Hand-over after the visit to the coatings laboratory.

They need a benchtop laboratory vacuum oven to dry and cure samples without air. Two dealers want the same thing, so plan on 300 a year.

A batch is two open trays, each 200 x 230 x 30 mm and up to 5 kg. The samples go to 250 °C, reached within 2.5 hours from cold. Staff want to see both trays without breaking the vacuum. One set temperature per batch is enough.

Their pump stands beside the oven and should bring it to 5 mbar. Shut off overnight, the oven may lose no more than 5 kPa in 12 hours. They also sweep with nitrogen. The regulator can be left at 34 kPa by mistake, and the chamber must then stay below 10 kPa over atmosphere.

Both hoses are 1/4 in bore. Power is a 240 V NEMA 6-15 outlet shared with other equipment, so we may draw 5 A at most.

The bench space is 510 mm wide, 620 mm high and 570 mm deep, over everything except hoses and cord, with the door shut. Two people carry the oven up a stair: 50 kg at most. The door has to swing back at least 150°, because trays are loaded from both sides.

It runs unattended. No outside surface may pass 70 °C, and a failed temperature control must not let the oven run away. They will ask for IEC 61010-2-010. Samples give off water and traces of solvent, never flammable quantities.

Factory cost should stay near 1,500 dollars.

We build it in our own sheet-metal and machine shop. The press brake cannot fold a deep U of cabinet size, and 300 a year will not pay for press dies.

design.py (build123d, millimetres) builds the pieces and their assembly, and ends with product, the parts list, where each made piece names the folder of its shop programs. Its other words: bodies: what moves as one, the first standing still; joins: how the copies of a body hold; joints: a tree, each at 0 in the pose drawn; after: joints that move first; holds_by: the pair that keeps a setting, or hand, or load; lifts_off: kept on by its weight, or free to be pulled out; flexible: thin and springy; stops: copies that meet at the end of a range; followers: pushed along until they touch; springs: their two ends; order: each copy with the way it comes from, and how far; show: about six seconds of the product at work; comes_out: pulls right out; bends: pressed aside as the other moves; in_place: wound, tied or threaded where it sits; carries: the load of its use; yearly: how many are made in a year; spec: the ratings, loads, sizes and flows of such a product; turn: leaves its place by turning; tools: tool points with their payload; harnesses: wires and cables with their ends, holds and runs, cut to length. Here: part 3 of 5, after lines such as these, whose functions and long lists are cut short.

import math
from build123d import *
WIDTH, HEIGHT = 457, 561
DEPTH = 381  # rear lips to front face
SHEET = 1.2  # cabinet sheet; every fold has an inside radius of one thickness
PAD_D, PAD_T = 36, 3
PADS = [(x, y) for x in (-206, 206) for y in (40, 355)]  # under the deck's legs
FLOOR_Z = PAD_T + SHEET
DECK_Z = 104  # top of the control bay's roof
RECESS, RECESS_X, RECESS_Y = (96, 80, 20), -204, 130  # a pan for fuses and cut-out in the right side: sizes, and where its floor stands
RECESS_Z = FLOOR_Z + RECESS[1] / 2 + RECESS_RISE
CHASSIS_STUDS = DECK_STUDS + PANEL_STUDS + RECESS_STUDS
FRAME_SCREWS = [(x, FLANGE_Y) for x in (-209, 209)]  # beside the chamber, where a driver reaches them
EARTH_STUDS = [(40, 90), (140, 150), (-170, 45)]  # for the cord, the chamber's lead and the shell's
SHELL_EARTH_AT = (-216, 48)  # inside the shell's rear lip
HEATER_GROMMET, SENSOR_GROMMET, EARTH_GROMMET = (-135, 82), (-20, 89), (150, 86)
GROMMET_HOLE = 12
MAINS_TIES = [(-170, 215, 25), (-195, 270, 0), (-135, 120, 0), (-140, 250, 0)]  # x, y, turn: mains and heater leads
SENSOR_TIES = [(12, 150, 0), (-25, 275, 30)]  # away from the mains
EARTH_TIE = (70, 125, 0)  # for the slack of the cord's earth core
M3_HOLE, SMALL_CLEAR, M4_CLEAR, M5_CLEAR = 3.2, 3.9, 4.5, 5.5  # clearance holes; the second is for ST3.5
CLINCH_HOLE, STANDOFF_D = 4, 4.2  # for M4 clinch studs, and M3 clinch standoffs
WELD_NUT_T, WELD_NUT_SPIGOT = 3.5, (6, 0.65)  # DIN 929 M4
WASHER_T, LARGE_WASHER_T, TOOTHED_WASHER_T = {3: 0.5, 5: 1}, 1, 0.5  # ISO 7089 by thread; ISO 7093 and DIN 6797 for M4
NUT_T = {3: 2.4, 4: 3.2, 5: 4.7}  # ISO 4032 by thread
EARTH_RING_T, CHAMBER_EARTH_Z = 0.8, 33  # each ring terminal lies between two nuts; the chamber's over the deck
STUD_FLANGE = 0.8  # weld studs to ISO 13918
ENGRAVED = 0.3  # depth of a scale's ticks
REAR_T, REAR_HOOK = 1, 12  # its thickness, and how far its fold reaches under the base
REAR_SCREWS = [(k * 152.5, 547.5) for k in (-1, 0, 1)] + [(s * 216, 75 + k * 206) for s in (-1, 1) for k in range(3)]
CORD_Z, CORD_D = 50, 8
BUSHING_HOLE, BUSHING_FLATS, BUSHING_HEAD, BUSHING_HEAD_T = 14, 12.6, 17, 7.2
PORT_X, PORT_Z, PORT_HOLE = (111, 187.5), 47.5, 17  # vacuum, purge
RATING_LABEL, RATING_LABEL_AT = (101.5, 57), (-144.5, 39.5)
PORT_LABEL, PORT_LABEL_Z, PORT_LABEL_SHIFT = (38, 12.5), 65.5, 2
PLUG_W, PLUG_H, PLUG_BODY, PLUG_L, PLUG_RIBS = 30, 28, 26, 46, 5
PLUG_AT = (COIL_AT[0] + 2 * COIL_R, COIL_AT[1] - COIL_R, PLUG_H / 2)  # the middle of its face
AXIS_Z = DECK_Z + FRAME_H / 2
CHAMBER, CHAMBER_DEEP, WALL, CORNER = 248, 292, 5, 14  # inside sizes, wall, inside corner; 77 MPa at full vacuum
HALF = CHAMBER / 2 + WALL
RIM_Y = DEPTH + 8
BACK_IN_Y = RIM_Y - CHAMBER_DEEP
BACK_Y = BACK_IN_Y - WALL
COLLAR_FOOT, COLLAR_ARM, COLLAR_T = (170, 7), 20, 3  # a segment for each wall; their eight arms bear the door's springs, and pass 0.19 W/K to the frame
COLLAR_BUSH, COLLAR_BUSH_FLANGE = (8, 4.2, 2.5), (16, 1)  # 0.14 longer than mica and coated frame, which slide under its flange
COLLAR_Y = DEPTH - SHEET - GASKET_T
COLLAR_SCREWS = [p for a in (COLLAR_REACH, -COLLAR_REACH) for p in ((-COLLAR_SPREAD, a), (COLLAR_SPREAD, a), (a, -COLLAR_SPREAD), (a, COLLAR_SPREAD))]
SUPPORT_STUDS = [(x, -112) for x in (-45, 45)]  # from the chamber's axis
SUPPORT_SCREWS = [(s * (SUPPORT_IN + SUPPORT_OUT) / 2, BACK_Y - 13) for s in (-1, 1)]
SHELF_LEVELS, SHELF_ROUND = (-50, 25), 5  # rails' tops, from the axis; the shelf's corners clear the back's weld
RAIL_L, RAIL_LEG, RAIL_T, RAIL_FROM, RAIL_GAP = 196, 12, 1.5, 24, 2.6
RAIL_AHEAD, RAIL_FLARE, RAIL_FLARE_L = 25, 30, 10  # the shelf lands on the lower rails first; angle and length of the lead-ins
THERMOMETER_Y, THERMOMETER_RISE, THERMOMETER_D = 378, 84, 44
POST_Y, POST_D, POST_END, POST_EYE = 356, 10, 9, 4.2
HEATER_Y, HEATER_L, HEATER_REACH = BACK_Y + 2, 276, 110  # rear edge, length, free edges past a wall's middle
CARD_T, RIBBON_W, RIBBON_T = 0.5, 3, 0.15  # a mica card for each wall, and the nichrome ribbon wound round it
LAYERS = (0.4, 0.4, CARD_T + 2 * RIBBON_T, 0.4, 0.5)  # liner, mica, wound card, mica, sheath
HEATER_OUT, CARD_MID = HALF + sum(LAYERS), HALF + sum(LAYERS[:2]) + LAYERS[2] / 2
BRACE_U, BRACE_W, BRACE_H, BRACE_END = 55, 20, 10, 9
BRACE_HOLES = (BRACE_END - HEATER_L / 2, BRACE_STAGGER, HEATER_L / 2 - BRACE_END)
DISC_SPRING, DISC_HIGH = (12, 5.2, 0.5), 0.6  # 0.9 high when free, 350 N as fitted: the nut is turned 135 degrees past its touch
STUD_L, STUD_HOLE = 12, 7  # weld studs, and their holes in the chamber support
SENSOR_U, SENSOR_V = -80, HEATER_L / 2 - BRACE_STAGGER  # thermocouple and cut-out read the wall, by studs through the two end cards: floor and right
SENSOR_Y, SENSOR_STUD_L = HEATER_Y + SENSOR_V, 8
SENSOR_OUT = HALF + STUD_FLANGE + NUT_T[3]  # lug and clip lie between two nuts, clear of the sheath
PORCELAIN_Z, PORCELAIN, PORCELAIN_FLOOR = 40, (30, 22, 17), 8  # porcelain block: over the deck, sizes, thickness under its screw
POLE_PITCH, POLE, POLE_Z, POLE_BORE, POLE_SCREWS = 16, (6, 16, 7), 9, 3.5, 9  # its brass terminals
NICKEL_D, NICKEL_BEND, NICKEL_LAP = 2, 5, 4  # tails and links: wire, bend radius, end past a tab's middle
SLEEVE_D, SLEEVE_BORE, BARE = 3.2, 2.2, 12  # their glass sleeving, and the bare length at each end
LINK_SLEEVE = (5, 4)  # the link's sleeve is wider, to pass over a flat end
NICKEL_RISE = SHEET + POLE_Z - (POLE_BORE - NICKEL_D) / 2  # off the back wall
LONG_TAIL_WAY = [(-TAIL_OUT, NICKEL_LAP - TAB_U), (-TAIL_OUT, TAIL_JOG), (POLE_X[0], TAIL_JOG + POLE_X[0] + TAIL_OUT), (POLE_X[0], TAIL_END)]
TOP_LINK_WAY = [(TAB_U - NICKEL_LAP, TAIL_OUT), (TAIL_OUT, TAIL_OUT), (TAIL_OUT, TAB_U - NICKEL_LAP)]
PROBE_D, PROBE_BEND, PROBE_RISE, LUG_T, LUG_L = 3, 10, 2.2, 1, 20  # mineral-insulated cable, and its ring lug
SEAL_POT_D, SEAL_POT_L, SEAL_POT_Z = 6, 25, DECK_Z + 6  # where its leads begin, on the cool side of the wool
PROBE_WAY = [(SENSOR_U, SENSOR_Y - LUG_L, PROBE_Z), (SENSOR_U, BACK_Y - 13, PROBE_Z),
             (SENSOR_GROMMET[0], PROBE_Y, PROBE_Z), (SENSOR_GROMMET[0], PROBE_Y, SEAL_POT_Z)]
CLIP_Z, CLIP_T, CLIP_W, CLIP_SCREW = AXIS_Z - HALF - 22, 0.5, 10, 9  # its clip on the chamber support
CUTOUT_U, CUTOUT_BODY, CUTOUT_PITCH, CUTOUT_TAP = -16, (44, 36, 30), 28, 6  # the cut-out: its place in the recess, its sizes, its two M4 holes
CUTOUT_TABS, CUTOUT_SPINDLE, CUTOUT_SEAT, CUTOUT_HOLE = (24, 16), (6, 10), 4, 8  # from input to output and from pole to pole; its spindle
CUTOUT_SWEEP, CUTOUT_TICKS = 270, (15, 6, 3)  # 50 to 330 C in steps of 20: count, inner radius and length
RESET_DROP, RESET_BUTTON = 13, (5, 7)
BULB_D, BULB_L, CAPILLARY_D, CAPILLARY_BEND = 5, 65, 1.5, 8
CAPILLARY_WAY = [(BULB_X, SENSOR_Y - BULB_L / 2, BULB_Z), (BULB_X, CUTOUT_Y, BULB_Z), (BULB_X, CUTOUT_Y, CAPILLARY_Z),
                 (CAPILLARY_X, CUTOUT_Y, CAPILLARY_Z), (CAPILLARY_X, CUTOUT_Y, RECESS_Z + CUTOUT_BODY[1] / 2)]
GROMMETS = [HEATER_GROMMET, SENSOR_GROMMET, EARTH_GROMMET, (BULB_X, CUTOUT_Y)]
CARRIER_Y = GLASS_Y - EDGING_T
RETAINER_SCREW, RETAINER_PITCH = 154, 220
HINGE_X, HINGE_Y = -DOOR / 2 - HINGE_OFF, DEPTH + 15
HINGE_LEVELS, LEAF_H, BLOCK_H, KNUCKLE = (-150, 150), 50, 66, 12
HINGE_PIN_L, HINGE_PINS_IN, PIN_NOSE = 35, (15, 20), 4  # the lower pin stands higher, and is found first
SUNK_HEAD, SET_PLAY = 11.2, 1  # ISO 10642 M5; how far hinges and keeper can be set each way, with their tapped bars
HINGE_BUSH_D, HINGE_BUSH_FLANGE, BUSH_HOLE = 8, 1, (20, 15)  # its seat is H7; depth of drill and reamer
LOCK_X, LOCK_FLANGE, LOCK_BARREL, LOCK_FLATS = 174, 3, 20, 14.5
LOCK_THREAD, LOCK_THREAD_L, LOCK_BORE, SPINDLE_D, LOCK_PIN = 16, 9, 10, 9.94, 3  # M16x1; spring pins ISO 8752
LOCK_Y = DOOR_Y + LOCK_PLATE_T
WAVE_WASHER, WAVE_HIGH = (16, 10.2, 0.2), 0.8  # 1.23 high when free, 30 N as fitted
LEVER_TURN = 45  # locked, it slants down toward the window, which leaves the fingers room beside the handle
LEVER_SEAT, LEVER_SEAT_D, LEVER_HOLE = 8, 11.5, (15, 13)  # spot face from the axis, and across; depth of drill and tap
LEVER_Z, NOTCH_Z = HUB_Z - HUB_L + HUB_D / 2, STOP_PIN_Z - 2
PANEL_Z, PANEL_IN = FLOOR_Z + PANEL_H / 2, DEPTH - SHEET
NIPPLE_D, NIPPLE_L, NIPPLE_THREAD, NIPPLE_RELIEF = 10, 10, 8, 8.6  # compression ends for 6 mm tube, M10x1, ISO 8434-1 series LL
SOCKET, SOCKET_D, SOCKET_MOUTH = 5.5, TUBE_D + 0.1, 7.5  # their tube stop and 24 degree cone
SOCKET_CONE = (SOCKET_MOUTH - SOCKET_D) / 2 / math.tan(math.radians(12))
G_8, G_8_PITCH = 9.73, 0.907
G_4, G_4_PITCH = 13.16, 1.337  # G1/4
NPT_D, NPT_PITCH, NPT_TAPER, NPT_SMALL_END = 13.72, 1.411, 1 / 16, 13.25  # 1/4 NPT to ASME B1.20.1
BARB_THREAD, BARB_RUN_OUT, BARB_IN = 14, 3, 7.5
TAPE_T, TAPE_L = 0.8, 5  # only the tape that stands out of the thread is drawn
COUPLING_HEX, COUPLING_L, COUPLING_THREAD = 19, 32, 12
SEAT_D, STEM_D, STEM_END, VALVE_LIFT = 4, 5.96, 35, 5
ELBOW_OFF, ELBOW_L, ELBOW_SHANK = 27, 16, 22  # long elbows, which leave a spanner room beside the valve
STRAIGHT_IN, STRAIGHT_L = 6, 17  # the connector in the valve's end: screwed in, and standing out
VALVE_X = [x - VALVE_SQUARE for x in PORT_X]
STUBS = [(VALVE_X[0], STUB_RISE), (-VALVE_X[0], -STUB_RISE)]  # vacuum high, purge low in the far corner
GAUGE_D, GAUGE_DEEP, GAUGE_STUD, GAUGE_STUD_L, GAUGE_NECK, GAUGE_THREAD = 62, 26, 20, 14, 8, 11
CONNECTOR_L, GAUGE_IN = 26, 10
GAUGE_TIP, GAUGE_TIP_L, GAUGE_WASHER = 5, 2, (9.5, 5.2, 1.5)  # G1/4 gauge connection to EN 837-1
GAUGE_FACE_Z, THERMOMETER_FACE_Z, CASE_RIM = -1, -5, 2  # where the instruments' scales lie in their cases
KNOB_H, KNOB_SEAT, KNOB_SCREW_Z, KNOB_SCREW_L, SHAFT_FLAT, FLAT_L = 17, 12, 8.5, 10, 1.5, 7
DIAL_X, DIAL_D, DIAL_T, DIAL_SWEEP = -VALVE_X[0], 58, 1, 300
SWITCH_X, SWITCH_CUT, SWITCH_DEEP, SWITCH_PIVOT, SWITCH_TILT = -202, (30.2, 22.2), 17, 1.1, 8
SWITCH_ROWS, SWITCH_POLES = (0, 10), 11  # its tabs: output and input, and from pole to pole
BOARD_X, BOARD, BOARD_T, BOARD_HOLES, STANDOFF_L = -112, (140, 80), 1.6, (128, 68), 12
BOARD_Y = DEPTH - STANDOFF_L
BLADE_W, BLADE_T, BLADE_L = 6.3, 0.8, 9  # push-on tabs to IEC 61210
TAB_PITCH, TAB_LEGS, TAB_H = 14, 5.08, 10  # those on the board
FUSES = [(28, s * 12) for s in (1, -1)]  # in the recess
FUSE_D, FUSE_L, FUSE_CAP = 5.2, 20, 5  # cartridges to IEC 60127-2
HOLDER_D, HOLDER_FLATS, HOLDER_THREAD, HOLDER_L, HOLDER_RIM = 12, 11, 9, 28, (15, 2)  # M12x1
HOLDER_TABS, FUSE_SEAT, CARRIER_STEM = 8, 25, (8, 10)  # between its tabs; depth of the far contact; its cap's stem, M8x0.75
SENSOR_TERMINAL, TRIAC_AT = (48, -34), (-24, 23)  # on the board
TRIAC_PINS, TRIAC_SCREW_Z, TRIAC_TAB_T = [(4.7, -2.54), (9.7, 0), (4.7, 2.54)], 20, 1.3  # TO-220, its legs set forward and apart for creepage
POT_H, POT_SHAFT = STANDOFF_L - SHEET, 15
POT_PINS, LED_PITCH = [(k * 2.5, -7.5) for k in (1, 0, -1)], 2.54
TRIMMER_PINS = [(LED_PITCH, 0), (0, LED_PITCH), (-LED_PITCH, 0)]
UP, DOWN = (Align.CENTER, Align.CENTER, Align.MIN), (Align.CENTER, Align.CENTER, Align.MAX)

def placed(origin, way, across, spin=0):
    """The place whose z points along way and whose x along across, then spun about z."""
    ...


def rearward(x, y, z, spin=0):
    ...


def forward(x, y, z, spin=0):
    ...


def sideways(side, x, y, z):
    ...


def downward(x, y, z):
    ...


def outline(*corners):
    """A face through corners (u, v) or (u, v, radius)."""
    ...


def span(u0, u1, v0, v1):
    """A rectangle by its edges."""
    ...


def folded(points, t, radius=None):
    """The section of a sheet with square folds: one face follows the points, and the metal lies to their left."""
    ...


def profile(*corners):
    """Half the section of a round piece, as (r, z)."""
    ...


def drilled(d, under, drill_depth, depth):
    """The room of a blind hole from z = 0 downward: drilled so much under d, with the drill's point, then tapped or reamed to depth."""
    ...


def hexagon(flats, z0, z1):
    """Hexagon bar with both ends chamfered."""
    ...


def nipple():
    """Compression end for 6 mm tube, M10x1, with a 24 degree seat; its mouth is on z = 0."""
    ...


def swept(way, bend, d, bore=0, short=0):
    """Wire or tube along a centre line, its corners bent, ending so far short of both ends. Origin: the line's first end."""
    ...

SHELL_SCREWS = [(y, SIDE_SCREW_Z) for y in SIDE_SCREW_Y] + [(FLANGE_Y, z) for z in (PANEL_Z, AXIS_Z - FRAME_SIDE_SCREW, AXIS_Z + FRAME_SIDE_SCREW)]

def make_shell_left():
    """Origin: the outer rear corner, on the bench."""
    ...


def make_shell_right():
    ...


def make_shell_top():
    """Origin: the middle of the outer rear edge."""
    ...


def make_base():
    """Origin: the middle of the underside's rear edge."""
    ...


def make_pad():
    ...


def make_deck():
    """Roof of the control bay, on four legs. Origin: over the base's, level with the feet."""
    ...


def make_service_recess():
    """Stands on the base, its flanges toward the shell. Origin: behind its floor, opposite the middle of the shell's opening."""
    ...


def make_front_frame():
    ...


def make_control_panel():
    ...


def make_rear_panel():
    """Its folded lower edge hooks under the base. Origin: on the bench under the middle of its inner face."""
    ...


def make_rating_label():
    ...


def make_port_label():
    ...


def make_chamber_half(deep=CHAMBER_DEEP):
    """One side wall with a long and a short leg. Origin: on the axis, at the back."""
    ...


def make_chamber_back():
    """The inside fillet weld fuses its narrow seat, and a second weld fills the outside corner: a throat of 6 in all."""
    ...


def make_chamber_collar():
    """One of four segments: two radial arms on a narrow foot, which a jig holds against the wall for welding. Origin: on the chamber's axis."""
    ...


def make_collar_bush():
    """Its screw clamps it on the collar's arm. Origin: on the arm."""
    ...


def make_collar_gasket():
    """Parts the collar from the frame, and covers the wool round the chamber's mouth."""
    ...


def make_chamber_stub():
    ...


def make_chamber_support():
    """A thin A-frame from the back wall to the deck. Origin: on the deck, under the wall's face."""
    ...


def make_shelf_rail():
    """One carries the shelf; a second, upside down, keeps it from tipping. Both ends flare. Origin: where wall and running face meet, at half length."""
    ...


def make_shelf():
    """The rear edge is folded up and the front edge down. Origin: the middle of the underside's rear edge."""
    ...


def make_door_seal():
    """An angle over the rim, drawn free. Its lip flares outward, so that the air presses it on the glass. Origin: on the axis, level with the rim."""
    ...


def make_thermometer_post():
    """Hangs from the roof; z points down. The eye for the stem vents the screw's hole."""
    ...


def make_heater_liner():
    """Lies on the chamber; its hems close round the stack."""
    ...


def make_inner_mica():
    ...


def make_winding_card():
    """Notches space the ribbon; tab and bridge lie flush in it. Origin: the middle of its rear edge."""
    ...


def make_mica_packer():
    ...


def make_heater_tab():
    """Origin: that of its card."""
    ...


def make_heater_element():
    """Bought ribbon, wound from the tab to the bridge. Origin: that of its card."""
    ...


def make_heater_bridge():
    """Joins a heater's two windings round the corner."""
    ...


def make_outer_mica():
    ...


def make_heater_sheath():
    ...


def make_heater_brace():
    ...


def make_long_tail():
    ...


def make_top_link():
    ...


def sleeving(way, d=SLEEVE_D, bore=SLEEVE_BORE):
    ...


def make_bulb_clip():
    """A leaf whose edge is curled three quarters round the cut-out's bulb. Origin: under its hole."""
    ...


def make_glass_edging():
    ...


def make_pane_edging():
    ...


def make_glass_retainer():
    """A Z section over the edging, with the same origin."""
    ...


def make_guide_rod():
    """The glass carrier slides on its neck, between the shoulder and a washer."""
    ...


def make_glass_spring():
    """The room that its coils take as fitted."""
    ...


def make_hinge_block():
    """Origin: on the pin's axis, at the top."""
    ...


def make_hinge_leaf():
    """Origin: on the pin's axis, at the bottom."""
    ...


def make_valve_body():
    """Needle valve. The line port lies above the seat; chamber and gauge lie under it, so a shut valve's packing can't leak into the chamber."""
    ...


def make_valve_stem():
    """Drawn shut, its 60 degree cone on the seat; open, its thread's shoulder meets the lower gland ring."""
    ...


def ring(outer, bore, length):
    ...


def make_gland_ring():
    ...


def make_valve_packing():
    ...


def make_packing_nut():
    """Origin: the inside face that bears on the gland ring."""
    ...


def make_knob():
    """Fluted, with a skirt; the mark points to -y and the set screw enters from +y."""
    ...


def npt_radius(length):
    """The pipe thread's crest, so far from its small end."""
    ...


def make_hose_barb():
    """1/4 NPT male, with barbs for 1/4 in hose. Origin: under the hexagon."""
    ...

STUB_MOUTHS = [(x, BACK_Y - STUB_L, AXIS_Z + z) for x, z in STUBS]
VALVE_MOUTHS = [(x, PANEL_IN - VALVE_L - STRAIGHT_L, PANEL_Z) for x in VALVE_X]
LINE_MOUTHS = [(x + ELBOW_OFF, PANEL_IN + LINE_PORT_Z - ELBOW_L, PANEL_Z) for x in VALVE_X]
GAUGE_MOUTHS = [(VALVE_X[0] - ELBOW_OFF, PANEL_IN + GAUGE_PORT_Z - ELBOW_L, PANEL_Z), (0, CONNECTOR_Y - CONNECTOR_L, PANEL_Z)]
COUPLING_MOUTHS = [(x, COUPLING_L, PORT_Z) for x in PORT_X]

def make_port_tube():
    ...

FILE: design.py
# ---- Standard parts and bought units, to their catalogue sizes
def pan_screw(d, length, head, high, pointed=False):
    """ISO 7045, or a tapping screw if pointed."""
    end = [(0.1 * d, -length), (d / 2, 0.8 * d - length)] if pointed else [(0.38 * d, -length), (d / 2, 0.12 * d - length)]
    with BuildPart() as screw:
        revolve(profile((0, -length), *end, (d / 2, 0), (head / 2, 0), (head / 2, 0.8 * high, 0.45 * high), (0.2 * head, high), (0, high)), Axis.Z)
        for plane in (Plane.XZ, Plane.YZ):  # cross recess
            extrude(plane * outline((-0.3 * head, high), (-0.08 * head, 0.3 * high), (0.08 * head, 0.3 * high), (0.3 * head, high)), 0.11 * d, both=True, mode=Mode.SUBTRACT)
    return screw.part


def sunk_screw(length):
    """ISO 10642 M5."""
    r = 2.5
    with BuildPart() as screw:
        revolve(profile((0, -length), (r - 0.5, -length), (r, 0.5 - length), (r, r - SUNK_HEAD / 2), (SUNK_HEAD / 2, 0), (0, 0)), Axis.Z)
        with BuildSketch():
            RegularPolygon(1.5, 6, major_radius=False)
        extrude(amount=-2.2, mode=Mode.SUBTRACT)
    return screw.part


def nut(d, flats, high):
    with BuildPart() as body:
        add(hexagon(flats, 0, high))
        Hole(d / 2)
    return body.part


def make_weld_nut():
    d, high = WELD_NUT_SPIGOT
    with BuildPart() as body:
        add(hexagon(9, 0, WELD_NUT_T - high))
        Cylinder(d / 2, high, align=DOWN)
        Hole(2)
    return body.part


def make_wave_washer():
    """Three waves, at its working height."""
    outer, bore, t = WAVE_WASHER
    wave, turns = (WAVE_HIGH - t) / 2, [math.radians(a) for a in range(0, 360, 10)]
    rims = [Edge.make_spline([(d / 2 * math.cos(a), d / 2 * math.sin(a), wave + wave * math.cos(3 * a)) for a in turns], periodic=True) for d in (bore, outer)]
    with BuildPart() as washer:
        extrude(Face.make_surface_from_curves(*rims), amount=t, dir=(0, 0, 1))
    return washer.part


def make_disc_spring():
    """DIN 2093, at its working height."""
    outer, bore, t = DISC_SPRING
    with BuildPart() as spring:
        revolve(profile((outer / 2, 0), (outer / 2, t), (bore / 2, DISC_HIGH), (bore / 2, DISC_HIGH - t)), Axis.Z)
    return spring.part


def pin(d, length):
    with BuildPart() as body:
        Cylinder(d / 2, length, align=UP)
        chamfer(body.edges().filter_by(GeomType.CIRCLE), 0.1 * d)
    return body.part


def make_hinge_pin():
    with BuildPart() as body:
        revolve(profile((0, 0), (2.4, 0), (3, 0.6), (3, HINGE_PIN_L - PIN_NOSE, 3), (1, HINGE_PIN_L, 1), (0, HINGE_PIN_L)), Axis.Z)
    return body.part


def spring_pin(length):
    """ISO 8752, 3 mm."""
    with BuildPart() as body:
        add(pin(LOCK_PIN, length))
        Hole(0.9)
        extrude(span(0, 2, -0.15, 0.15), length, mode=Mode.SUBTRACT)
    return body.part


def clinch_stud(length, d=4):
    with BuildPart() as stud:
        Cylinder(d / 2, length, align=UP)
        chamfer(stud.edges().group_by(Axis.Z)[-1], 0.12 * d)
    return stud.part


def weld_stud(d, length):
    """ISO 13918 PT."""
    with BuildPart() as stud:
        Cylinder(d / 2 + 0.75, STUD_FLANGE, align=UP)
        Cylinder(d / 2, length, align=UP)
        chamfer(stud.edges().group_by(Axis.Z)[-1], 0.1 * d)
    return stud.part


def socket_plug(d, length, key):
    """A set screw or pipe plug. Origin: the middle of its top."""
    with BuildPart() as plug:
        Cylinder(d / 2, length, align=DOWN)
        chamfer(plug.edges().group_by(Axis.Z)[0], 0.45)
        with BuildSketch():
            RegularPolygon(key / 2, 6, major_radius=False)
        extrude(amount=-0.9 * key, mode=Mode.SUBTRACT)
    return plug.part


def make_toothed_washer():
    """DIN 6797 A for M4, pressed flat."""
    with BuildPart() as washer:
        add(ring(8, 4.3, TOOTHED_WASHER_T))
        with PolarLocations(4, 8):
            Box(2, 1.2, 1, mode=Mode.SUBTRACT)
    return washer.part


def make_thumb_nut():
    with BuildPart() as body:
        revolve(profile((2, 0), (4, 0), (4, 5.2), (8, 5.2), (8, 9.2), (2, 9.2)), Axis.Z)
    return body.part


def make_thumb_screw():
    with BuildPart() as body:
        revolve(profile((0, -10), (1.5, -10), (2, -9.5), (2, 0), (4, 0), (4, 6), (8, 6, 0.5), (8, 9.5, 0.5), (0, 9.5)), Axis.Z)
    return body.part


def make_hinge_bush():
    with BuildPart() as bush:
        Cylinder(6, HINGE_BUSH_FLANGE, align=UP)
        Cylinder(HINGE_BUSH_D / 2 + 0.02, 10, align=UP)  # sold oversize, to press into 8 H7
        Hole(3.025)
    return bush.part


def make_tube_nut():
    """Origin: the mouth of its compression end."""
    with BuildPart() as body:
        add(hexagon(12, -7, 5))
        revolve(profile((0, -7), (5, -7), (5, 1), (4.5, 1), (3.1, 2.4), (3.1, 5), (0, 5)), Axis.Z, mode=Mode.SUBTRACT)
    return body.part


def make_ferrule():
    mouth = SOCKET_MOUTH / 2
    with BuildPart() as ferrule:
        revolve(profile((3, -0.75 * SOCKET_CONE), (mouth - 0.75 * (mouth - SOCKET_D / 2), -0.75 * SOCKET_CONE), (mouth, 0), (4, 1.2), (4, 1.5), (3.25, 2.25), (3, 2.25)), Axis.Z)
    return ferrule.part


def make_elbow():
    """R1/8 male toward -x, 6 mm compression end toward +z."""
    body, shank = ELBOW_L - NIPPLE_L, ELBOW_SHANK
    with BuildPart() as elbow:
        Box(2 * body, 2 * body, 2 * body)
        chamfer(elbow.edges(), 0.6)
        Cylinder(G_8 / 2, shank, rotation=(0, -90, 0), align=UP)
        with Locations(sideways(-1, -shank, 0, 0)):
            Hole(2.4, shank + 2.5)
        Cylinder(SEAT_D / 2, body, align=UP, mode=Mode.SUBTRACT)
        add(Pos(0, 0, ELBOW_L) * nipple())
    return elbow.part


def make_valve_connector():
    """R1/8 male to 6 mm tube. Origin: the mouth of the valve's port."""
    with BuildPart() as connector:
        add(hexagon(11, 2, STRAIGHT_L - NIPPLE_L))
        with Locations((0, 0, -STRAIGHT_IN)):
            Cylinder(G_8 / 2, STRAIGHT_IN + 2, align=UP)
        Hole(SEAT_D / 2)
        add(Pos(0, 0, STRAIGHT_L) * nipple())
    return connector.part


def make_port_coupling():
    """1/4 NPT female to 6 mm tube. Origin: its mouth, level with the rear panel's inner face; z points inward."""
    with BuildPart() as coupling:
        add(hexagon(COUPLING_HEX, 0, COUPLING_L - NIPPLE_L))
        Hole(SEAT_D / 2)
        add(downward(0, 0, 0) * drilled(NPT_D, 1.6 * NPT_PITCH, COUPLING_THREAD + 3, COUPLING_THREAD), mode=Mode.SUBTRACT)
        add(Pos(0, 0, COUPLING_L) * nipple())
    return coupling.part


def make_thread_tape():
    """What stands out of the coupling. Origin: the coupling's mouth."""
    near, far = npt_radius(BARB_IN), npt_radius(BARB_THREAD - BARB_RUN_OUT)
    with BuildPart() as tape:
        revolve(profile((near, 0), (near + TAPE_T, 0), (near + TAPE_T, TAPE_L), (far, TAPE_L), (far, BARB_THREAD - BARB_RUN_OUT - BARB_IN)), Axis.Z)
    return tape.part


def make_gauge_connector():
    """G1/4 female to 6 mm tube; the gauge's stem presses a copper washer on its floor."""
    with BuildPart() as connector:
        add(hexagon(17, 0, CONNECTOR_L - NIPPLE_L))
        Hole(SEAT_D / 2)
        Cylinder(G_4 / 2, GAUGE_IN + GAUGE_WASHER[2], align=UP, mode=Mode.SUBTRACT)
        Cylinder(GAUGE_TIP / 2 + 0.25, GAUGE_IN + GAUGE_WASHER[2] + GAUGE_TIP_L, align=UP, mode=Mode.SUBTRACT)
        add(Pos(0, 0, CONNECTOR_L) * nipple())
    return connector.part


def make_gauge_case():
    """Origin: the bezel's face on the panel."""
    r, stem = GAUGE_D / 2, GAUGE_NECK + GAUGE_THREAD
    with BuildPart() as case:
        revolve(profile((0, -GAUGE_DEEP), (r, -GAUGE_DEEP, 2), (r, 0), (r + 3, 0), (r + 3, 5, 2.5), (r - CASE_RIM, 5), (r - CASE_RIM, GAUGE_FACE_Z), (0, GAUGE_FACE_Z)), Axis.Z)
        with Locations((0, 0, -GAUGE_DEEP)):
            Box(14, 14, GAUGE_NECK, align=DOWN)
            Cylinder(G_4 / 2, stem, align=DOWN)
            Cylinder(GAUGE_TIP / 2, stem + GAUGE_TIP_L, align=DOWN)
            Cylinder(1.5, stem + GAUGE_TIP_L, align=DOWN, mode=Mode.SUBTRACT)
            with GridLocations(2 * GAUGE_STUD, 0, 2, 1):
                Cylinder(2, GAUGE_STUD_L, align=DOWN)  # M4
    return case.part


def scale_disc(d, divisions, long_ones):
    """An instrument's face, with ticks over 270 degrees."""
    with BuildPart() as disc:
        Cylinder(d / 2, 0.6, align=UP)
        with BuildSketch(Plane.XY.offset(0.6)):
            for count, length in ((divisions, 0.05 * d), (long_ones, 0.1 * d)):
                with PolarLocations(0.46 * d, count + 1, -45, 270, endpoint=True):
                    Rectangle(length, 0.4, align=(Align.MAX, Align.CENTER))
        extrude(amount=-ENGRAVED, mode=Mode.SUBTRACT)
        Cylinder(0.75, 2.5, align=UP)  # the pointer's arbor
    return disc.part


def pointer(length):
    """Points to +y. Origin: that of its scale."""
    with BuildPart() as hand:
        extrude(Plane.XY.offset(1.2) * outline((-1.2, -0.3 * length), (1.2, -0.3 * length), (0.2, length), (-0.2, length)), 0.5)
        with Locations((0, 0, 0.65)):
            Cylinder(2.5, 1.5, align=UP)
        Hole(0.78)
    return hand.part


def instrument_window(d):
    with BuildPart() as window:
        Cylinder(d / 2, 1.5, align=UP)
    return window.part


def make_thermometer():
    """Origin: the middle of its front."""
    r = THERMOMETER_D / 2
    with BuildPart() as case:
        revolve(profile((0, -135), (2, -131), (2, -13), (5, -13), (5, -9), (r, -9, 2), (r, 0, 1),
                        (r - CASE_RIM, 0), (r - CASE_RIM, THERMOMETER_FACE_Z), (0, THERMOMETER_FACE_Z)), Axis.Z)
    return case.part

def make_thermocouple():
    """Ring lug, mineral-insulated cable and seal pot, bent as fitted. Origin: where the cable leaves the lug."""
    with BuildPart() as probe:
        with BuildSketch(Plane.XY.offset(PROBE_RISE)):
            add(span(-2.5, 2.5, LUG_L - 12, LUG_L))
            with Locations((0, LUG_L)):
                Circle(4)
                Circle(M3_HOLE / 2, mode=Mode.SUBTRACT)
        extrude(amount=-LUG_T)
        with Locations(forward(0, 0, 0)):
            Cylinder(PROBE_RISE - 0.1, LUG_L - 9, align=UP)
        add(swept(PROBE_WAY, PROBE_BEND, PROBE_D))
        with Locations(Vector(PROBE_WAY[-1]) - Vector(PROBE_WAY[0])):
            Cylinder(SEAL_POT_D / 2, SEAL_POT_L, align=UP)
    return probe.part


def make_terminal_block():
    """Two poles; the wires run along y."""
    with BuildPart() as block:
        Box(*PORCELAIN, align=UP)
        fillet(block.edges().filter_by(Axis.Z), 2)
        with Locations((0, 0, POLE_Z)), GridLocations(POLE_PITCH, 0, 2, 1):
            Box(POLE[0], PORCELAIN[1], POLE[2], mode=Mode.SUBTRACT)
            with GridLocations(0, POLE_SCREWS, 1, 2):
                Cylinder(2.7, PORCELAIN[2], align=UP, mode=Mode.SUBTRACT)
        with Locations((0, 0, PORCELAIN[2])):
            CounterBoreHole(M3_HOLE / 2, 3.25, PORCELAIN[2] - PORCELAIN_FLOOR)
    return block.part


def make_block_terminal():
    """A tunnel with its two screws run down on the wires. Origin: the middle of the bore."""
    with BuildPart() as terminal:
        Box(*POLE)
        Cylinder(POLE_BORE / 2, POLE[1], rotation=(90, 0, 0), mode=Mode.SUBTRACT)
        with GridLocations(0, POLE_SCREWS, 1, 2):
            with Locations((0, 0, NICKEL_D - POLE_BORE / 2)):
                Cylinder(1.5, 5, align=UP)
            with Locations((0, 0, 7)):
                Cylinder(2.5, 2, align=DOWN)
                Box(5, 0.8, 2, mode=Mode.SUBTRACT)
    return terminal.part


def make_cutout():
    """The switch of a capillary safety thermostat. Origin: on the spindle's axis, at the face that lies on the panel."""
    with BuildPart() as switch:
        Box(*CUTOUT_BODY, align=DOWN)
        fillet(switch.edges().filter_by(Axis.Z), 3)
        Hole(CUTOUT_SPINDLE[0] / 2 + 0.05, CUTOUT_SEAT + 0.1)
        with GridLocations(CUTOUT_PITCH, 0, 2, 1):
            Hole(2, CUTOUT_TAP)  # M4
        with Locations((0, -RESET_DROP)):
            Cylinder(RESET_BUTTON[0] / 2, RESET_BUTTON[1], align=UP)  # the reset button, without its stroke
        with Locations((0, 0, -CUTOUT_BODY[2])), GridLocations(*CUTOUT_TABS, 2, 2):
            Box(BLADE_T, BLADE_W, BLADE_L, align=DOWN)
    return switch.part


def make_cutout_spindle():
    """Set with a screwdriver; the slot's open end points to +y. Origin: that of its switch."""
    d, length = CUTOUT_SPINDLE
    with BuildPart() as spindle:
        add(Pos(0, 0, -CUTOUT_SEAT) * pin(d, CUTOUT_SEAT + length))
        extrude(Plane.XY.offset(length) * span(-0.5, 0.5, 1 - d / 2, d), -1.5, mode=Mode.SUBTRACT)
    return spindle.part


def make_switch_housing():
    """Origin: the rim's face on the panel."""
    long, wide = SWITCH_CUT
    with BuildPart() as housing:
        Box(32, 25, 2.2, align=UP)
        fillet(housing.edges().filter_by(Axis.Z), 1)
        chamfer(housing.edges().group_by(Axis.Z)[-1], 0.5)
        Box(long - 0.3, wide - 0.3, SWITCH_DEEP, align=DOWN)
        for s in (-1, 1):  # snap wedges
            end = s * (long / 2 - 0.2)
            extrude(Plane.XZ * outline((end, -0.8), (end + s * 0.75, -3.4), (end, -11)), 5, both=True)
        with Locations((0, 0, -5.7)):
            Box(long - 2.3, wide - 1.7, 10, align=UP, mode=Mode.SUBTRACT)
        with Locations((0, 0, SWITCH_PIVOT)):
            Cylinder(0.65, wide - 0.8, rotation=(90, 0, 0), mode=Mode.SUBTRACT)
        with Locations(*[(x, 0, -SWITCH_DEEP) for x in SWITCH_ROWS]), GridLocations(0, SWITCH_POLES, 1, 2):
            Box(BLADE_T, BLADE_W, BLADE_L, align=DOWN)
    return housing.part


def make_switch_rocker():
    """Origin: its pivot."""
    r = SWITCH_CUT[0] / 2 - 1.3
    tip = 1.4 + r * math.tan(math.radians(SWITCH_TILT))
    with BuildPart() as rocker:
        extrude(Plane.XZ * outline((0, 1.4), (r, tip), (r, -2), (-r, -2), (-r, tip)), SWITCH_CUT[1] / 2 - 1, both=True)
        Cylinder(r - 0.05, SWITCH_CUT[1], rotation=(90, 0, 0), mode=Mode.INTERSECT)
        Cylinder(0.6, SWITCH_CUT[1] - 0.9, rotation=(90, 0, 0))
    return rocker.part


def make_potentiometer():
    """Origin: its seat on the board."""
    with BuildPart() as body:
        Box(9.5, 11, POT_H, align=UP)
        extrude(span(-4.25, 4.25, -8.3, 0), 5)
        with Locations(*POT_PINS):
            Box(0.8, 0.4, 3.5, align=DOWN)
        Cylinder(3.5, POT_H + 5, align=UP)  # M7x0.75
        with Locations((0, 0, POT_H - 2)):
            Cylinder(3.05, 7, align=UP, mode=Mode.SUBTRACT)
    return body.part


def make_potentiometer_shaft():
    """Origin: the panel's back."""
    with BuildPart() as shaft:
        revolve(profile((0, -1.9), (3, -1.9), (3, POT_SHAFT - 0.5), (2.5, POT_SHAFT), (0, POT_SHAFT)), Axis.Z)
        extrude(Plane.XY.offset(POT_SHAFT) * span(-4, 4, SHAFT_FLAT, 4), -FLAT_L, mode=Mode.SUBTRACT)
    return shaft.part


def make_trimmer():
    """Origin: its seat on the board."""
    with BuildPart() as trimmer:
        Box(7, 7, 4.5, align=UP)
        with Locations((0, 0, 4.8)):  # its rotor, drawn fixed
            Cylinder(1.6, 1, align=DOWN)
            Box(0.6, 2.6, 0.9, align=DOWN, mode=Mode.SUBTRACT)
        with Locations(*TRIMMER_PINS):
            Box(0.5, 0.5, 3, align=DOWN)
    return trimmer.part


def make_lamp():
    """A 5 mm LED on its spacer. Origin: on the board."""
    with BuildPart() as lamp:
        revolve(profile((0, 0), (2.5, 0), (2.5, 6), (2.9, 6), (2.9, 7), (2.5, 7), (2.5, 14.6, 2.3), (0, 14.6)), Axis.Z)
        with GridLocations(LED_PITCH, 0, 2, 1):
            Box(0.5, 0.5, 3, align=DOWN)
    return lamp.part


def make_triac():
    """TO-220 with an insulated tab. Origin: on the board, under the middle of its back."""
    foot, root, leg = TRIAC_SCREW_Z - 12.9, 2.7, 0.5
    with BuildPart() as triac:
        with Locations((0, 0, foot)):
            Box(4.5, 10.2, 9.2, align=(Align.MIN, Align.CENTER, Align.MIN))
            Box(TRIAC_TAB_T, 10.2, 15.7, align=(Align.MIN, Align.CENTER, Align.MIN))
        with Locations(sideways(1, TRIAC_TAB_T, 0, TRIAC_SCREW_Z)):
            Hole(1.9)
        for x, y in TRIAC_PINS:
            way = [(root, foot), (root, foot - 3.5), (x, foot - 3.5), (x, -BOARD_T - 1)]
            extrude(Plane.XZ.offset(-y) * folded([(u - leg / 2, z) for u, z in way], leg), 0.4, both=True)
    return triac.part


def make_board_tab():
    """A push-on tab on two legs. Origin: on the board."""
    with BuildPart() as tab:
        Box(BLADE_W, BLADE_T, TAB_H, align=UP)
        chamfer(tab.edges().filter_by(Axis.Y).group_by(Axis.Z)[-1], 1)
        with Locations(forward(0, 0, TAB_H - 4.3)):
            Hole(0.85)
        with GridLocations(TAB_LEGS, 0, 2, 1):
            Box(1.1, BLADE_T, 3.5, align=DOWN)
    return tab.part


def make_fuse_holder():
    """Origin: the rim's face on the panel."""
    with BuildPart() as holder:
        Cylinder(HOLDER_D / 2, HOLDER_THREAD, align=DOWN)
        Box(HOLDER_FLATS, 2 * HOLDER_D, HOLDER_THREAD, align=DOWN, mode=Mode.INTERSECT)
        Cylinder(HOLDER_FLATS / 2 - 0.05, HOLDER_L, align=DOWN)
        Cylinder(HOLDER_RIM[0] / 2, HOLDER_RIM[1], align=UP)
        Hole(CARRIER_STEM[0] / 2, CARRIER_STEM[1] + 2)
        Hole(FUSE_D / 2 + 0.1, FUSE_SEAT + 1.5)  # its sprung far contact is left off
        with Locations((0, 0, -HOLDER_L)), GridLocations(0, HOLDER_TABS, 1, 2):
            Box(BLADE_W, BLADE_T, BLADE_L, align=DOWN)
    return holder.part


def make_fuse_carrier():
    """A slotted cap that grips the fuse's end. Origin: that of its holder."""
    d, deep = CARRIER_STEM
    rim, grip = HOLDER_RIM[1], FUSE_L - FUSE_SEAT
    with BuildPart() as cap:
        revolve(profile((0, grip), (FUSE_D / 2, grip), (FUSE_D / 2, -deep), (d / 2, -deep), (d / 2, rim),
                        (d / 2 + 1.5, rim), (d / 2 + 1.5, rim + 3, 0.5), (0, rim + 3)), Axis.Z)
        with Locations((0, 0, rim + 3)):
            Box(2 * d, 1.2, 1.5, align=DOWN, mode=Mode.SUBTRACT)
    return cap.part


def make_fuse():
    """Origin: its middle."""
    with BuildPart() as fuse:
        Cylinder(FUSE_D / 2 - 0.25, FUSE_L)
        with Locations(*[(0, 0, s * (FUSE_L - FUSE_CAP) / 2) for s in (-1, 1)]):
            Cylinder(FUSE_D / 2, FUSE_CAP)
    return fuse.part


def make_cord_bushing():
    """Origin: the head's face on the panel."""
    r, tail = BUSHING_HOLE / 2, 10.8
    with BuildPart() as bushing:
        revolve(profile((0, 0), (r - 0.1, 0), (r - 0.1, -REAR_T - 0.1), (r + 0.5, -REAR_T - 0.1), (r - 0.9, -tail), (0, -tail)), Axis.Z)
        Box(2 * BUSHING_HOLE, BUSHING_FLATS - 0.2, 4 * tail, mode=Mode.INTERSECT)
        revolve(profile((0, 0), (BUSHING_HEAD / 2, 0), (BUSHING_HEAD / 2, BUSHING_HEAD_T, 2.5), (0, BUSHING_HEAD_T)), Axis.Z)
        Hole(CORD_D / 2)
    return bushing.part


def make_grommet():
    """Its lower lip tapers, to push through the deck."""
    r, bore = GROMMET_HOLE / 2, 4
    with BuildPart() as grommet:
        revolve(profile((bore, 2, 0.5), (r + 2, 2, 0.8), (r + 2, 0), (r, 0), (r, -SHEET), (r + 1.2, -SHEET), (r - 0.3, -SHEET - 2), (bore, -SHEET - 2, 0.5)), Axis.Z)
    return grommet.part


def make_tie_mount():
    with BuildPart() as mount:
        Box(19, 19, 1.5, align=UP)
        fillet(mount.edges().filter_by(Axis.Z), 2)
        Box(5, 9, 4.5, align=UP)
        with Locations((0, 0, 1.5)):
            Box(5, 5, 1.8, align=UP, mode=Mode.SUBTRACT)
    return mount.part


def make_plug():
    """Origin: the middle of its face; the cord leaves at +z."""
    pitch = (PLUG_L - PLUG_BODY) / PLUG_RIBS
    with BuildPart() as plug:
        with BuildSketch(Plane.XY.offset(8)) as grip:
            RectangleRounded(PLUG_W, PLUG_H, 8)
        with BuildSketch(Plane.XY.offset(PLUG_BODY)):
            RectangleRounded(CORD_D + 7, CORD_D + 6, 5)
        loft()
        extrude(grip.sketch, -8)
        Cylinder(CORD_D / 2 + 1, PLUG_L, align=UP)
        for k in range(PLUG_RIBS):  # bend relief
            with Locations((0, 0, PLUG_L - k * pitch)):
                Cylinder(CORD_D / 2 + 1.4 + 0.3 * k, 0.6 * pitch, align=DOWN)
    return plug.part


def make_plug_pins():
    """NEMA 6-15P: two blades in line and a round earth pin."""
    with BuildPart() as pins:
        with Locations((-8.7, -4), (8.7, -4)):
            Box(6.35, 1.5, 17, align=DOWN)
        with Locations((0, 7.9)):
            Cylinder(2.4, 21, align=DOWN)
        with Locations(*[forward(s * 8.7, -4, -11.7) for s in (-1, 1)]):
            Hole(1.6, 1)
    return pins.part


# ---- Places that several copies share
QUARTERS = (0, 90, 180, 270)
TIE_MOUNTS = [Pos(x, y, FLOOR_Z) * Rot(0, 0, a) for x, y, a in (*MAINS_TIES, *SENSOR_TIES, EARTH_TIE)]
CHAMBER_EARTH = rearward(EARTH_GROMMET[0], BACK_Y - SHEET, DECK_Z + CHAMBER_EARTH_Z)
SHELL_EARTH = forward(SHELL_EARTH_AT[0], SHEET, SHELL_EARTH_AT[1])
EARTH_POINTS = [Pos(x, y, FLOOR_Z) for x, y in EARTH_STUDS] + [stud * Pos(0, 0, STUD_FLANGE) for stud in (CHAMBER_EARTH, SHELL_EARTH)]
HOSE_BARBS = [rearward(x, BARB_IN - BARB_THREAD, PORT_Z) for x in PORT_X]
HEATERS = [forward(0, HEATER_Y, AXIS_Z, spin) for spin in (0, 180)]
CARDS = [heater * Location(wall) for heater in HEATERS for wall in (Plane.XZ.offset(-CARD_MID), Plane.YZ.offset(CARD_MID))]  # top, right, bottom, left
WALL_LANES = [Pos(0, HEATER_Y + HEATER_L / 2, AXIS_Z) * Rot(0, a, 0) * Pos(s * BRACE_U, 0, HALF) * Rot(0, 0, 90 + 90 * s + 2 * a)
              for a in QUARTERS for s in (-1, 1)]  # top, left, bottom, right; a wall's two braces lie end for end
BRACE_STUDS = [lane * Pos(0, v, 0) for lane in WALL_LANES for v in BRACE_HOLES]
PACKERS = [card * Pos(0, v, z) for card in CARDS for z in (CARD_T / 2, -CARD_T / 2 - RIBBON_T) for v in (BRACE_END, HEATER_L - BRACE_END)]
SERVICE = placed((RECESS_X, RECESS_Y, RECESS_Z), (-1, 0, 0), (0, -1, 0))
HOLDERS = [SERVICE * Pos(*at, SHEET) for at in FUSES]
CUTOUT = SERVICE * Pos(CUTOUT_U, 0)
CUTOUT_STUD = placed((-SENSOR_OUT, SENSOR_Y, AXIS_Z + SENSOR_U), (-1, 0, 0), (0, 0, -1))  # on its first nut
TERMINAL_BLOCK = rearward(HEATER_GROMMET[0], BACK_Y - SHEET, DECK_Z + PORCELAIN_Z)
SENSOR = downward(SENSOR_U, SENSOR_Y, AXIS_Z - SENSOR_OUT)  # on its first nut
SENSOR_CLIP = rearward(SENSOR_GROMMET[0], BACK_Y - SHEET, CLIP_Z)
PLUG = sideways(-1, *PLUG_AT)
TRACKS = [way(s * CHAMBER / 2, BACK_IN_Y + RAIL_FROM + RAIL_L / 2, AXIS_Z + z) for s, way in ((1, forward), (-1, rearward)) for z in SHELF_LEVELS]
GLASS_EDGES = [forward(0, CARRIER_Y, AXIS_Z, spin) for spin in QUARTERS]  # right, top, left, bottom
RETAINER_SCREWS = [edge * Pos(RETAINER_SCREW, s * RETAINER_PITCH / 2, 0) for edge in GLASS_EDGES for s in (-1, 1)]
HINGES = [Pos(HINGE_X, HINGE_Y, AXIS_Z + level) for level in HINGE_LEVELS]
LOCK = rearward(LOCK_X, LOCK_Y, AXIS_Z)
SPINDLE = LOCK * Rot(0, 0, -LEVER_TURN)
LEVER = SPINDLE * rearward(0, -LEVER_SEAT, LEVER_Z)
VALVES = [forward(x, PANEL_IN, PANEL_Z) for x in VALVE_X]
DIAL = forward(DIAL_X, PANEL_IN, PANEL_Z, DIAL_SWEEP / 2 - 180)
KNOBS = [valve * Pos(0, 0, STEM_END - KNOB_SEAT) for valve in VALVES] + [DIAL * Pos(0, 0, POT_SHAFT - KNOB_SEAT)]
GAUGE = forward(0, DEPTH, PANEL_Z)
THERMOMETER = forward(0, THERMOMETER_Y, AXIS_Z + THERMOMETER_RISE)
CONTROLLER = rearward(BOARD_X, BOARD_Y, PANEL_Z)
TRIAC = CONTROLLER * Pos(*TRIAC_AT, BOARD_T)
SWITCH = placed((SWITCH_X, DEPTH, PANEL_Z), (0, 1, 0), (0, 0, 1))
TUBES = ["Vacuum tube-1", "Purge tube-1", "Port tube-1", "Port tube-2", "Gauge tube-1"]
TUBE_ENDS = ([rearward(*mouths[k]) for k in (0, 1) for mouths in (STUB_MOUTHS, VALVE_MOUTHS)]
             + [end for k in (0, 1) for end in (forward(*COUPLING_MOUTHS[k]), rearward(*LINE_MOUTHS[k]))]
             + [rearward(*mouth) for mouth in GAUGE_MOUTHS])  # two for each tube


def on_back(at, rise=0):
    return rearward(at[0], BACK_Y - rise, AXIS_Z + at[1])


if __name__ == "__main__":
    sheet_screw, small_sheet_screw = pan_screw(4.2, 9.5, 8, 3.4, pointed=True), pan_screw(3.5, 9.5, 6.6, 2.8, pointed=True)
    low_screw, weld_nut = pan_screw(4.2, 9.5, 9, 1.4, pointed=True), make_weld_nut()
    m3x6, m4x8, m4x10 = pan_screw(3, 6, 5.6, 2.4), pan_screw(4, 8, 8, 3.1), pan_screw(4, 10, 8, 3.1)
    nut_m4, nut_m5, large_washer = nut(4, 7, NUT_T[4]), nut(5, 8, NUT_T[5]), ring(12, 4.3, LARGE_WASHER_T)
    nut_m3, washer_m5, stud_m3, stud_m5 = nut(3, 5.5, NUT_T[3]), ring(10, 5.3, WASHER_T[5]), weld_stud(3, SENSOR_STUD_L), weld_stud(5, STUD_L)
    stud_m4, standoff, set_screw = clinch_stud(10), ring(STANDOFF_D, 3, STANDOFF_L), socket_plug(4, KNOB_SCREW_L, 2)
    pad, port_label, grommet, tie_mount, lamp = make_pad(), make_port_label(), make_grommet(), make_tie_mount(), make_lamp()
    chamber_half, stub, rail, shelf, brace = make_chamber_half(), make_chamber_stub(), make_shelf_rail(), make_shelf(), make_heater_brace()
    liner, inner_mica, outer_mica, sheath = make_heater_liner(), make_inner_mica(), make_outer_mica(), make_heater_sheath()
    card, element, heater_tab, bridge = make_winding_card(), make_heater_element(), make_heater_tab(), make_heater_bridge()
    edging, retainer, rod, spring = make_glass_edging(), make_glass_retainer(), make_guide_rod(), make_glass_spring()
    hinge_block, hinge_leaf, hinge_pin, hinge_bush = make_hinge_block(), make_hinge_leaf(), make_hinge_pin(), make_hinge_bush()
    valve_body, stem, gland_ring, packing, packing_nut = make_valve_body(), make_valve_stem(), make_gland_ring(), make_valve_packing(), make_packing_nut()
    valve_nut, knob, elbow, tube_nut, ferrule = nut(14, 17, 2.5), make_knob(), make_elbow(), make_tube_nut(), make_ferrule()
    m3x8, washer_m3, board_tab = pan_screw(3, 8, 5.6, 2.4), ring(7, 3.2, WASHER_T[3]), make_board_tab()
    block_terminal, toothed_washer, earth_stud = make_block_terminal(), make_toothed_washer(), clinch_stud(16)
    m4x20, m4x35, m5x16 = pan_screw(4, 20, 8, 3.1), pan_screw(4, 35, 8, 3.1), sunk_screw(16)
    pane_edging, bezel_screw = make_pane_edging(), pan_screw(4.2, 13, 8, 3.4, pointed=True)
    fuse, fuse_holder, fuse_carrier, holder_nut, m4x6 = make_fuse(), make_fuse_holder(), make_fuse_carrier(), nut(HOLDER_D, 15, 3), pan_screw(4, 6, 8, 3.1)
    collar, collar_bush, packer, disc_spring = make_chamber_collar(), make_collar_bush(), make_mica_packer(), make_disc_spring()
    port_tube, coupling, barb, thread_tape = make_port_tube(), make_port_coupling(), make_hose_barb(), make_thread_tape()

    assembly = Compound(children=[
        Pos(0, 0, PAD_T) * make_base(),  # Base-1
        *[Pos(x, y, 0) * pad for x, y in PADS],  # Pad
        *[Pos(x, y, PAD_T) * stud_m4 for x, y in CHASSIS_STUDS],  # Base stud
        *[Pos(x, y, FLOOR_Z + SHEET) * toothed_washer for x, y in CHASSIS_STUDS],  # Base washer
        *[Pos(x, y, FLOOR_Z + SHEET + TOOTHED_WASHER_T) * nut_m4 for x, y in CHASSIS_STUDS],  # Base nut
        *[Pos(x, y, PAD_T) * earth_stud for x, y in EARTH_STUDS],  # Earth stud
        CHAMBER_EARTH * weld_stud(4, STUD_L),  # Chamber earth stud-1
        SHELL_EARTH * weld_stud(4, STUD_L),  # Shell earth stud-1
        *[place * Pos(0, 0, z) * nut_m4 for place in EARTH_POINTS for z in (0, NUT_T[4] + EARTH_RING_T + TOOTHED_WASHER_T)],  # Earth nut
        *[place * Pos(0, 0, NUT_T[4] + EARTH_RING_T) * toothed_washer for place in EARTH_POINTS],  # Earth washer
        *[place * tie_mount for place in TIE_MOUNTS],  # Tie mount
        SERVICE * make_service_recess(),  # Service recess-1
        *[place * fuse_holder for place in HOLDERS],  # Fuse holder
        *[place * fuse_carrier for place in HOLDERS],  # Fuse carrier
        *[place * downward(0, 0, -SHEET) * holder_nut for place in HOLDERS],  # Holder nut
        *[place * Pos(0, 0, FUSE_L / 2 - FUSE_SEAT) * fuse for place in HOLDERS],  # Fuse
        CUTOUT * make_cutout(),  # Thermal cutout-1
        CUTOUT * Rot(0, 0, -CUTOUT_SWEEP / 2) * make_cutout_spindle(),  # Cutout spindle-1
        *[CUTOUT * Pos(s * CUTOUT_PITCH / 2, 0, SHEET) * m4x6 for s in (-1, 1)],  # Cutout screw
        Pos(0, 0, FLOOR_Z) * make_deck(),  # Deck-1
        *[Pos(x, y, DECK_Z) * grommet for x, y in GROMMETS],  # Grommet
        rearward(0, DEPTH, PANEL_Z) * make_control_panel(),  # Control panel-1
        rearward(0, DEPTH, AXIS_Z) * make_front_frame(),  # Front frame-1
        *[Pos(x, y, DECK_Z + SHEET) * sheet_screw for x, y in FRAME_SCREWS],  # Frame screw
        Pos(WIDTH / 2, 0, 0) * make_shell_left(),  # Shell left-1
        Pos(-WIDTH / 2, 0, 0) * make_shell_right(),  # Shell right-1
        Pos(0, 0, HEIGHT) * make_shell_top(),  # Shell top-1
        *[sideways(s, s * WIDTH / 2, y, z) * low_screw for s in (1, -1) for y, z in SHELL_SCREWS],  # Shell screw
        rearward(0, 0, 0) * make_rear_panel(),  # Rear panel-1
        *[rearward(x, -REAR_T, z) * sheet_screw for x, z in REAR_SCREWS],  # Rear screw
        rearward(RATING_LABEL_AT[0], -REAR_T, RATING_LABEL_AT[1]) * make_rating_label(),  # Rating label-1
        *[rearward(x + PORT_LABEL_SHIFT, -REAR_T, PORT_LABEL_Z) * port_label for x in PORT_X],  # Port label
        rearward(0, -REAR_T, CORD_Z) * make_cord_bushing(),  # Cord bushing-1
        PLUG * make_plug(),  # Mains plug-1
        PLUG * make_plug_pins(),  # Plug pins-1

        *[forward(0, BACK_IN_Y, AXIS_Z, spin) * chamber_half for spin in (180, 0)],  # Chamber half
        rearward(0, BACK_IN_Y, AXIS_Z) * make_chamber_back(),  # Chamber back-1
        *[rearward(0, COLLAR_Y, AXIS_Z, -a) * collar for a in QUARTERS],  # Chamber collar
        rearward(0, PANEL_IN, AXIS_Z) * make_collar_gasket(),  # Collar gasket-1
        *[forward(x, COLLAR_Y, AXIS_Z + z) * collar_bush for x, z in COLLAR_SCREWS],  # Collar bush
        *[forward(x, COLLAR_Y + COLLAR_BUSH[2] + COLLAR_BUSH_FLANGE[1], AXIS_Z + z) * m4x10 for x, z in COLLAR_SCREWS],  # Collar screw
        *[rearward(x, COLLAR_Y - COLLAR_T, AXIS_Z + z) * weld_nut for x, z in COLLAR_SCREWS],  # Collar nut
        *[on_back(at) * stub for at in STUBS],  # Chamber stub
        rearward(0, BACK_Y, DECK_Z) * make_chamber_support(),  # Chamber support-1
        *[Pos(x, y, DECK_Z + SHEET) * sheet_screw for x, y in SUPPORT_SCREWS],  # Support screw
        *[on_back(at) * stud_m5 for at in SUPPORT_STUDS],  # Back stud
        *[on_back(at, SHEET) * washer_m5 for at in SUPPORT_STUDS],  # Back washer
        *[on_back(at, SHEET + WASHER_T[5]) * nut_m5 for at in SUPPORT_STUDS],  # Back nut
        *[place * rail for track in TRACKS for place in (Pos(0, RAIL_AHEAD, 0) * track, track * downward(0, RAIL_GAP, 0))],  # Shelf rail
        *[Pos(0, BACK_IN_Y, AXIS_Z + z) * shelf for z in SHELF_LEVELS],  # Shelf
        forward(0, RIM_Y, AXIS_Z) * make_door_seal(),  # Door seal-1
        downward(0, POST_Y, AXIS_Z + CHAMBER / 2) * make_thermometer_post(),  # Thermometer post-1
        THERMOMETER * make_thermometer(),  # Thermometer-1
        THERMOMETER * Pos(0, 0, THERMOMETER_FACE_Z) * scale_disc(THERMOMETER_D - 2 * CASE_RIM, 60, 6),  # Thermometer scale-1
        THERMOMETER * Pos(0, 0, THERMOMETER_FACE_Z) * Rot(0, 0, 117) * pointer(16),  # Thermometer pointer-1
        THERMOMETER * Pos(0, 0, -2) * instrument_window(THERMOMETER_D - 2 * CASE_RIM),  # Thermometer window-1
        downward(0, POST_Y, AXIS_Z + THERMOMETER_RISE - 12) * make_thumb_screw(),  # Thumb screw-1

        *[heater * liner for heater in HEATERS],  # Heater liner
        *[heater * inner_mica for heater in HEATERS],  # Inner mica
        *[place * card for place in CARDS],  # Winding card
        *[place * element for place in CARDS],  # Heater element
        *[place * heater_tab for place in CARDS],  # Heater tab
        *[place * packer for place in PACKERS],  # Mica packer
        *[heater * bridge for heater in HEATERS],  # Heater bridge
        *[heater * outer_mica for heater in HEATERS],  # Outer mica
        *[heater * sheath for heater in HEATERS],  # Heater sheath
        *[lane * Pos(0, 0, sum(LAYERS)) * brace for lane in WALL_LANES],  # Heater brace
        *[place * stud_m5 for place in BRACE_STUDS],  # Brace stud
        *[place * Pos(0, 0, sum(LAYERS) + SHEET) * disc_spring for place in BRACE_STUDS],  # Brace washer
        *[place * Pos(0, 0, sum(LAYERS) + SHEET + DISC_HIGH) * nut_m5 for place in BRACE_STUDS],  # Brace nut

        Pos(*CAPILLARY_WAY[0]) * swept(CAPILLARY_WAY, CAPILLARY_BEND, CAPILLARY_D),  # Cutout capillary-1
        forward(*CAPILLARY_WAY[0]) * pin(BULB_D, BULB_L),  # Cutout bulb-1
        CUTOUT_STUD * make_bulb_clip(),  # Bulb clip-1
        CUTOUT_STUD * Pos(0, 0, HALF - SENSOR_OUT) * stud_m3,  # Cutout stud-1
        CUTOUT_STUD * Pos(0, 0, CLIP_T) * washer_m3,  # Cutout washer-1
        *[CUTOUT_STUD * Pos(0, 0, z) * nut_m3 for z in (-NUT_T[3], CLIP_T + WASHER_T[3])],  # Cutout nut
        on_back(TOP_LINK_WAY[0], NICKEL_RISE) * make_top_link(),  # Top link-1
        on_back(TOP_LINK_WAY[0], NICKEL_RISE - (LINK_SLEEVE[1] - SLEEVE_BORE) / 2) * sleeving(TOP_LINK_WAY, *LINK_SLEEVE),  # Top sleeve-1
        on_back(LONG_TAIL_WAY[0], NICKEL_RISE) * make_long_tail(),  # Long tail-1
        on_back(LONG_TAIL_WAY[0], NICKEL_RISE) * sleeving(LONG_TAIL_WAY),  # Long sleeve-1
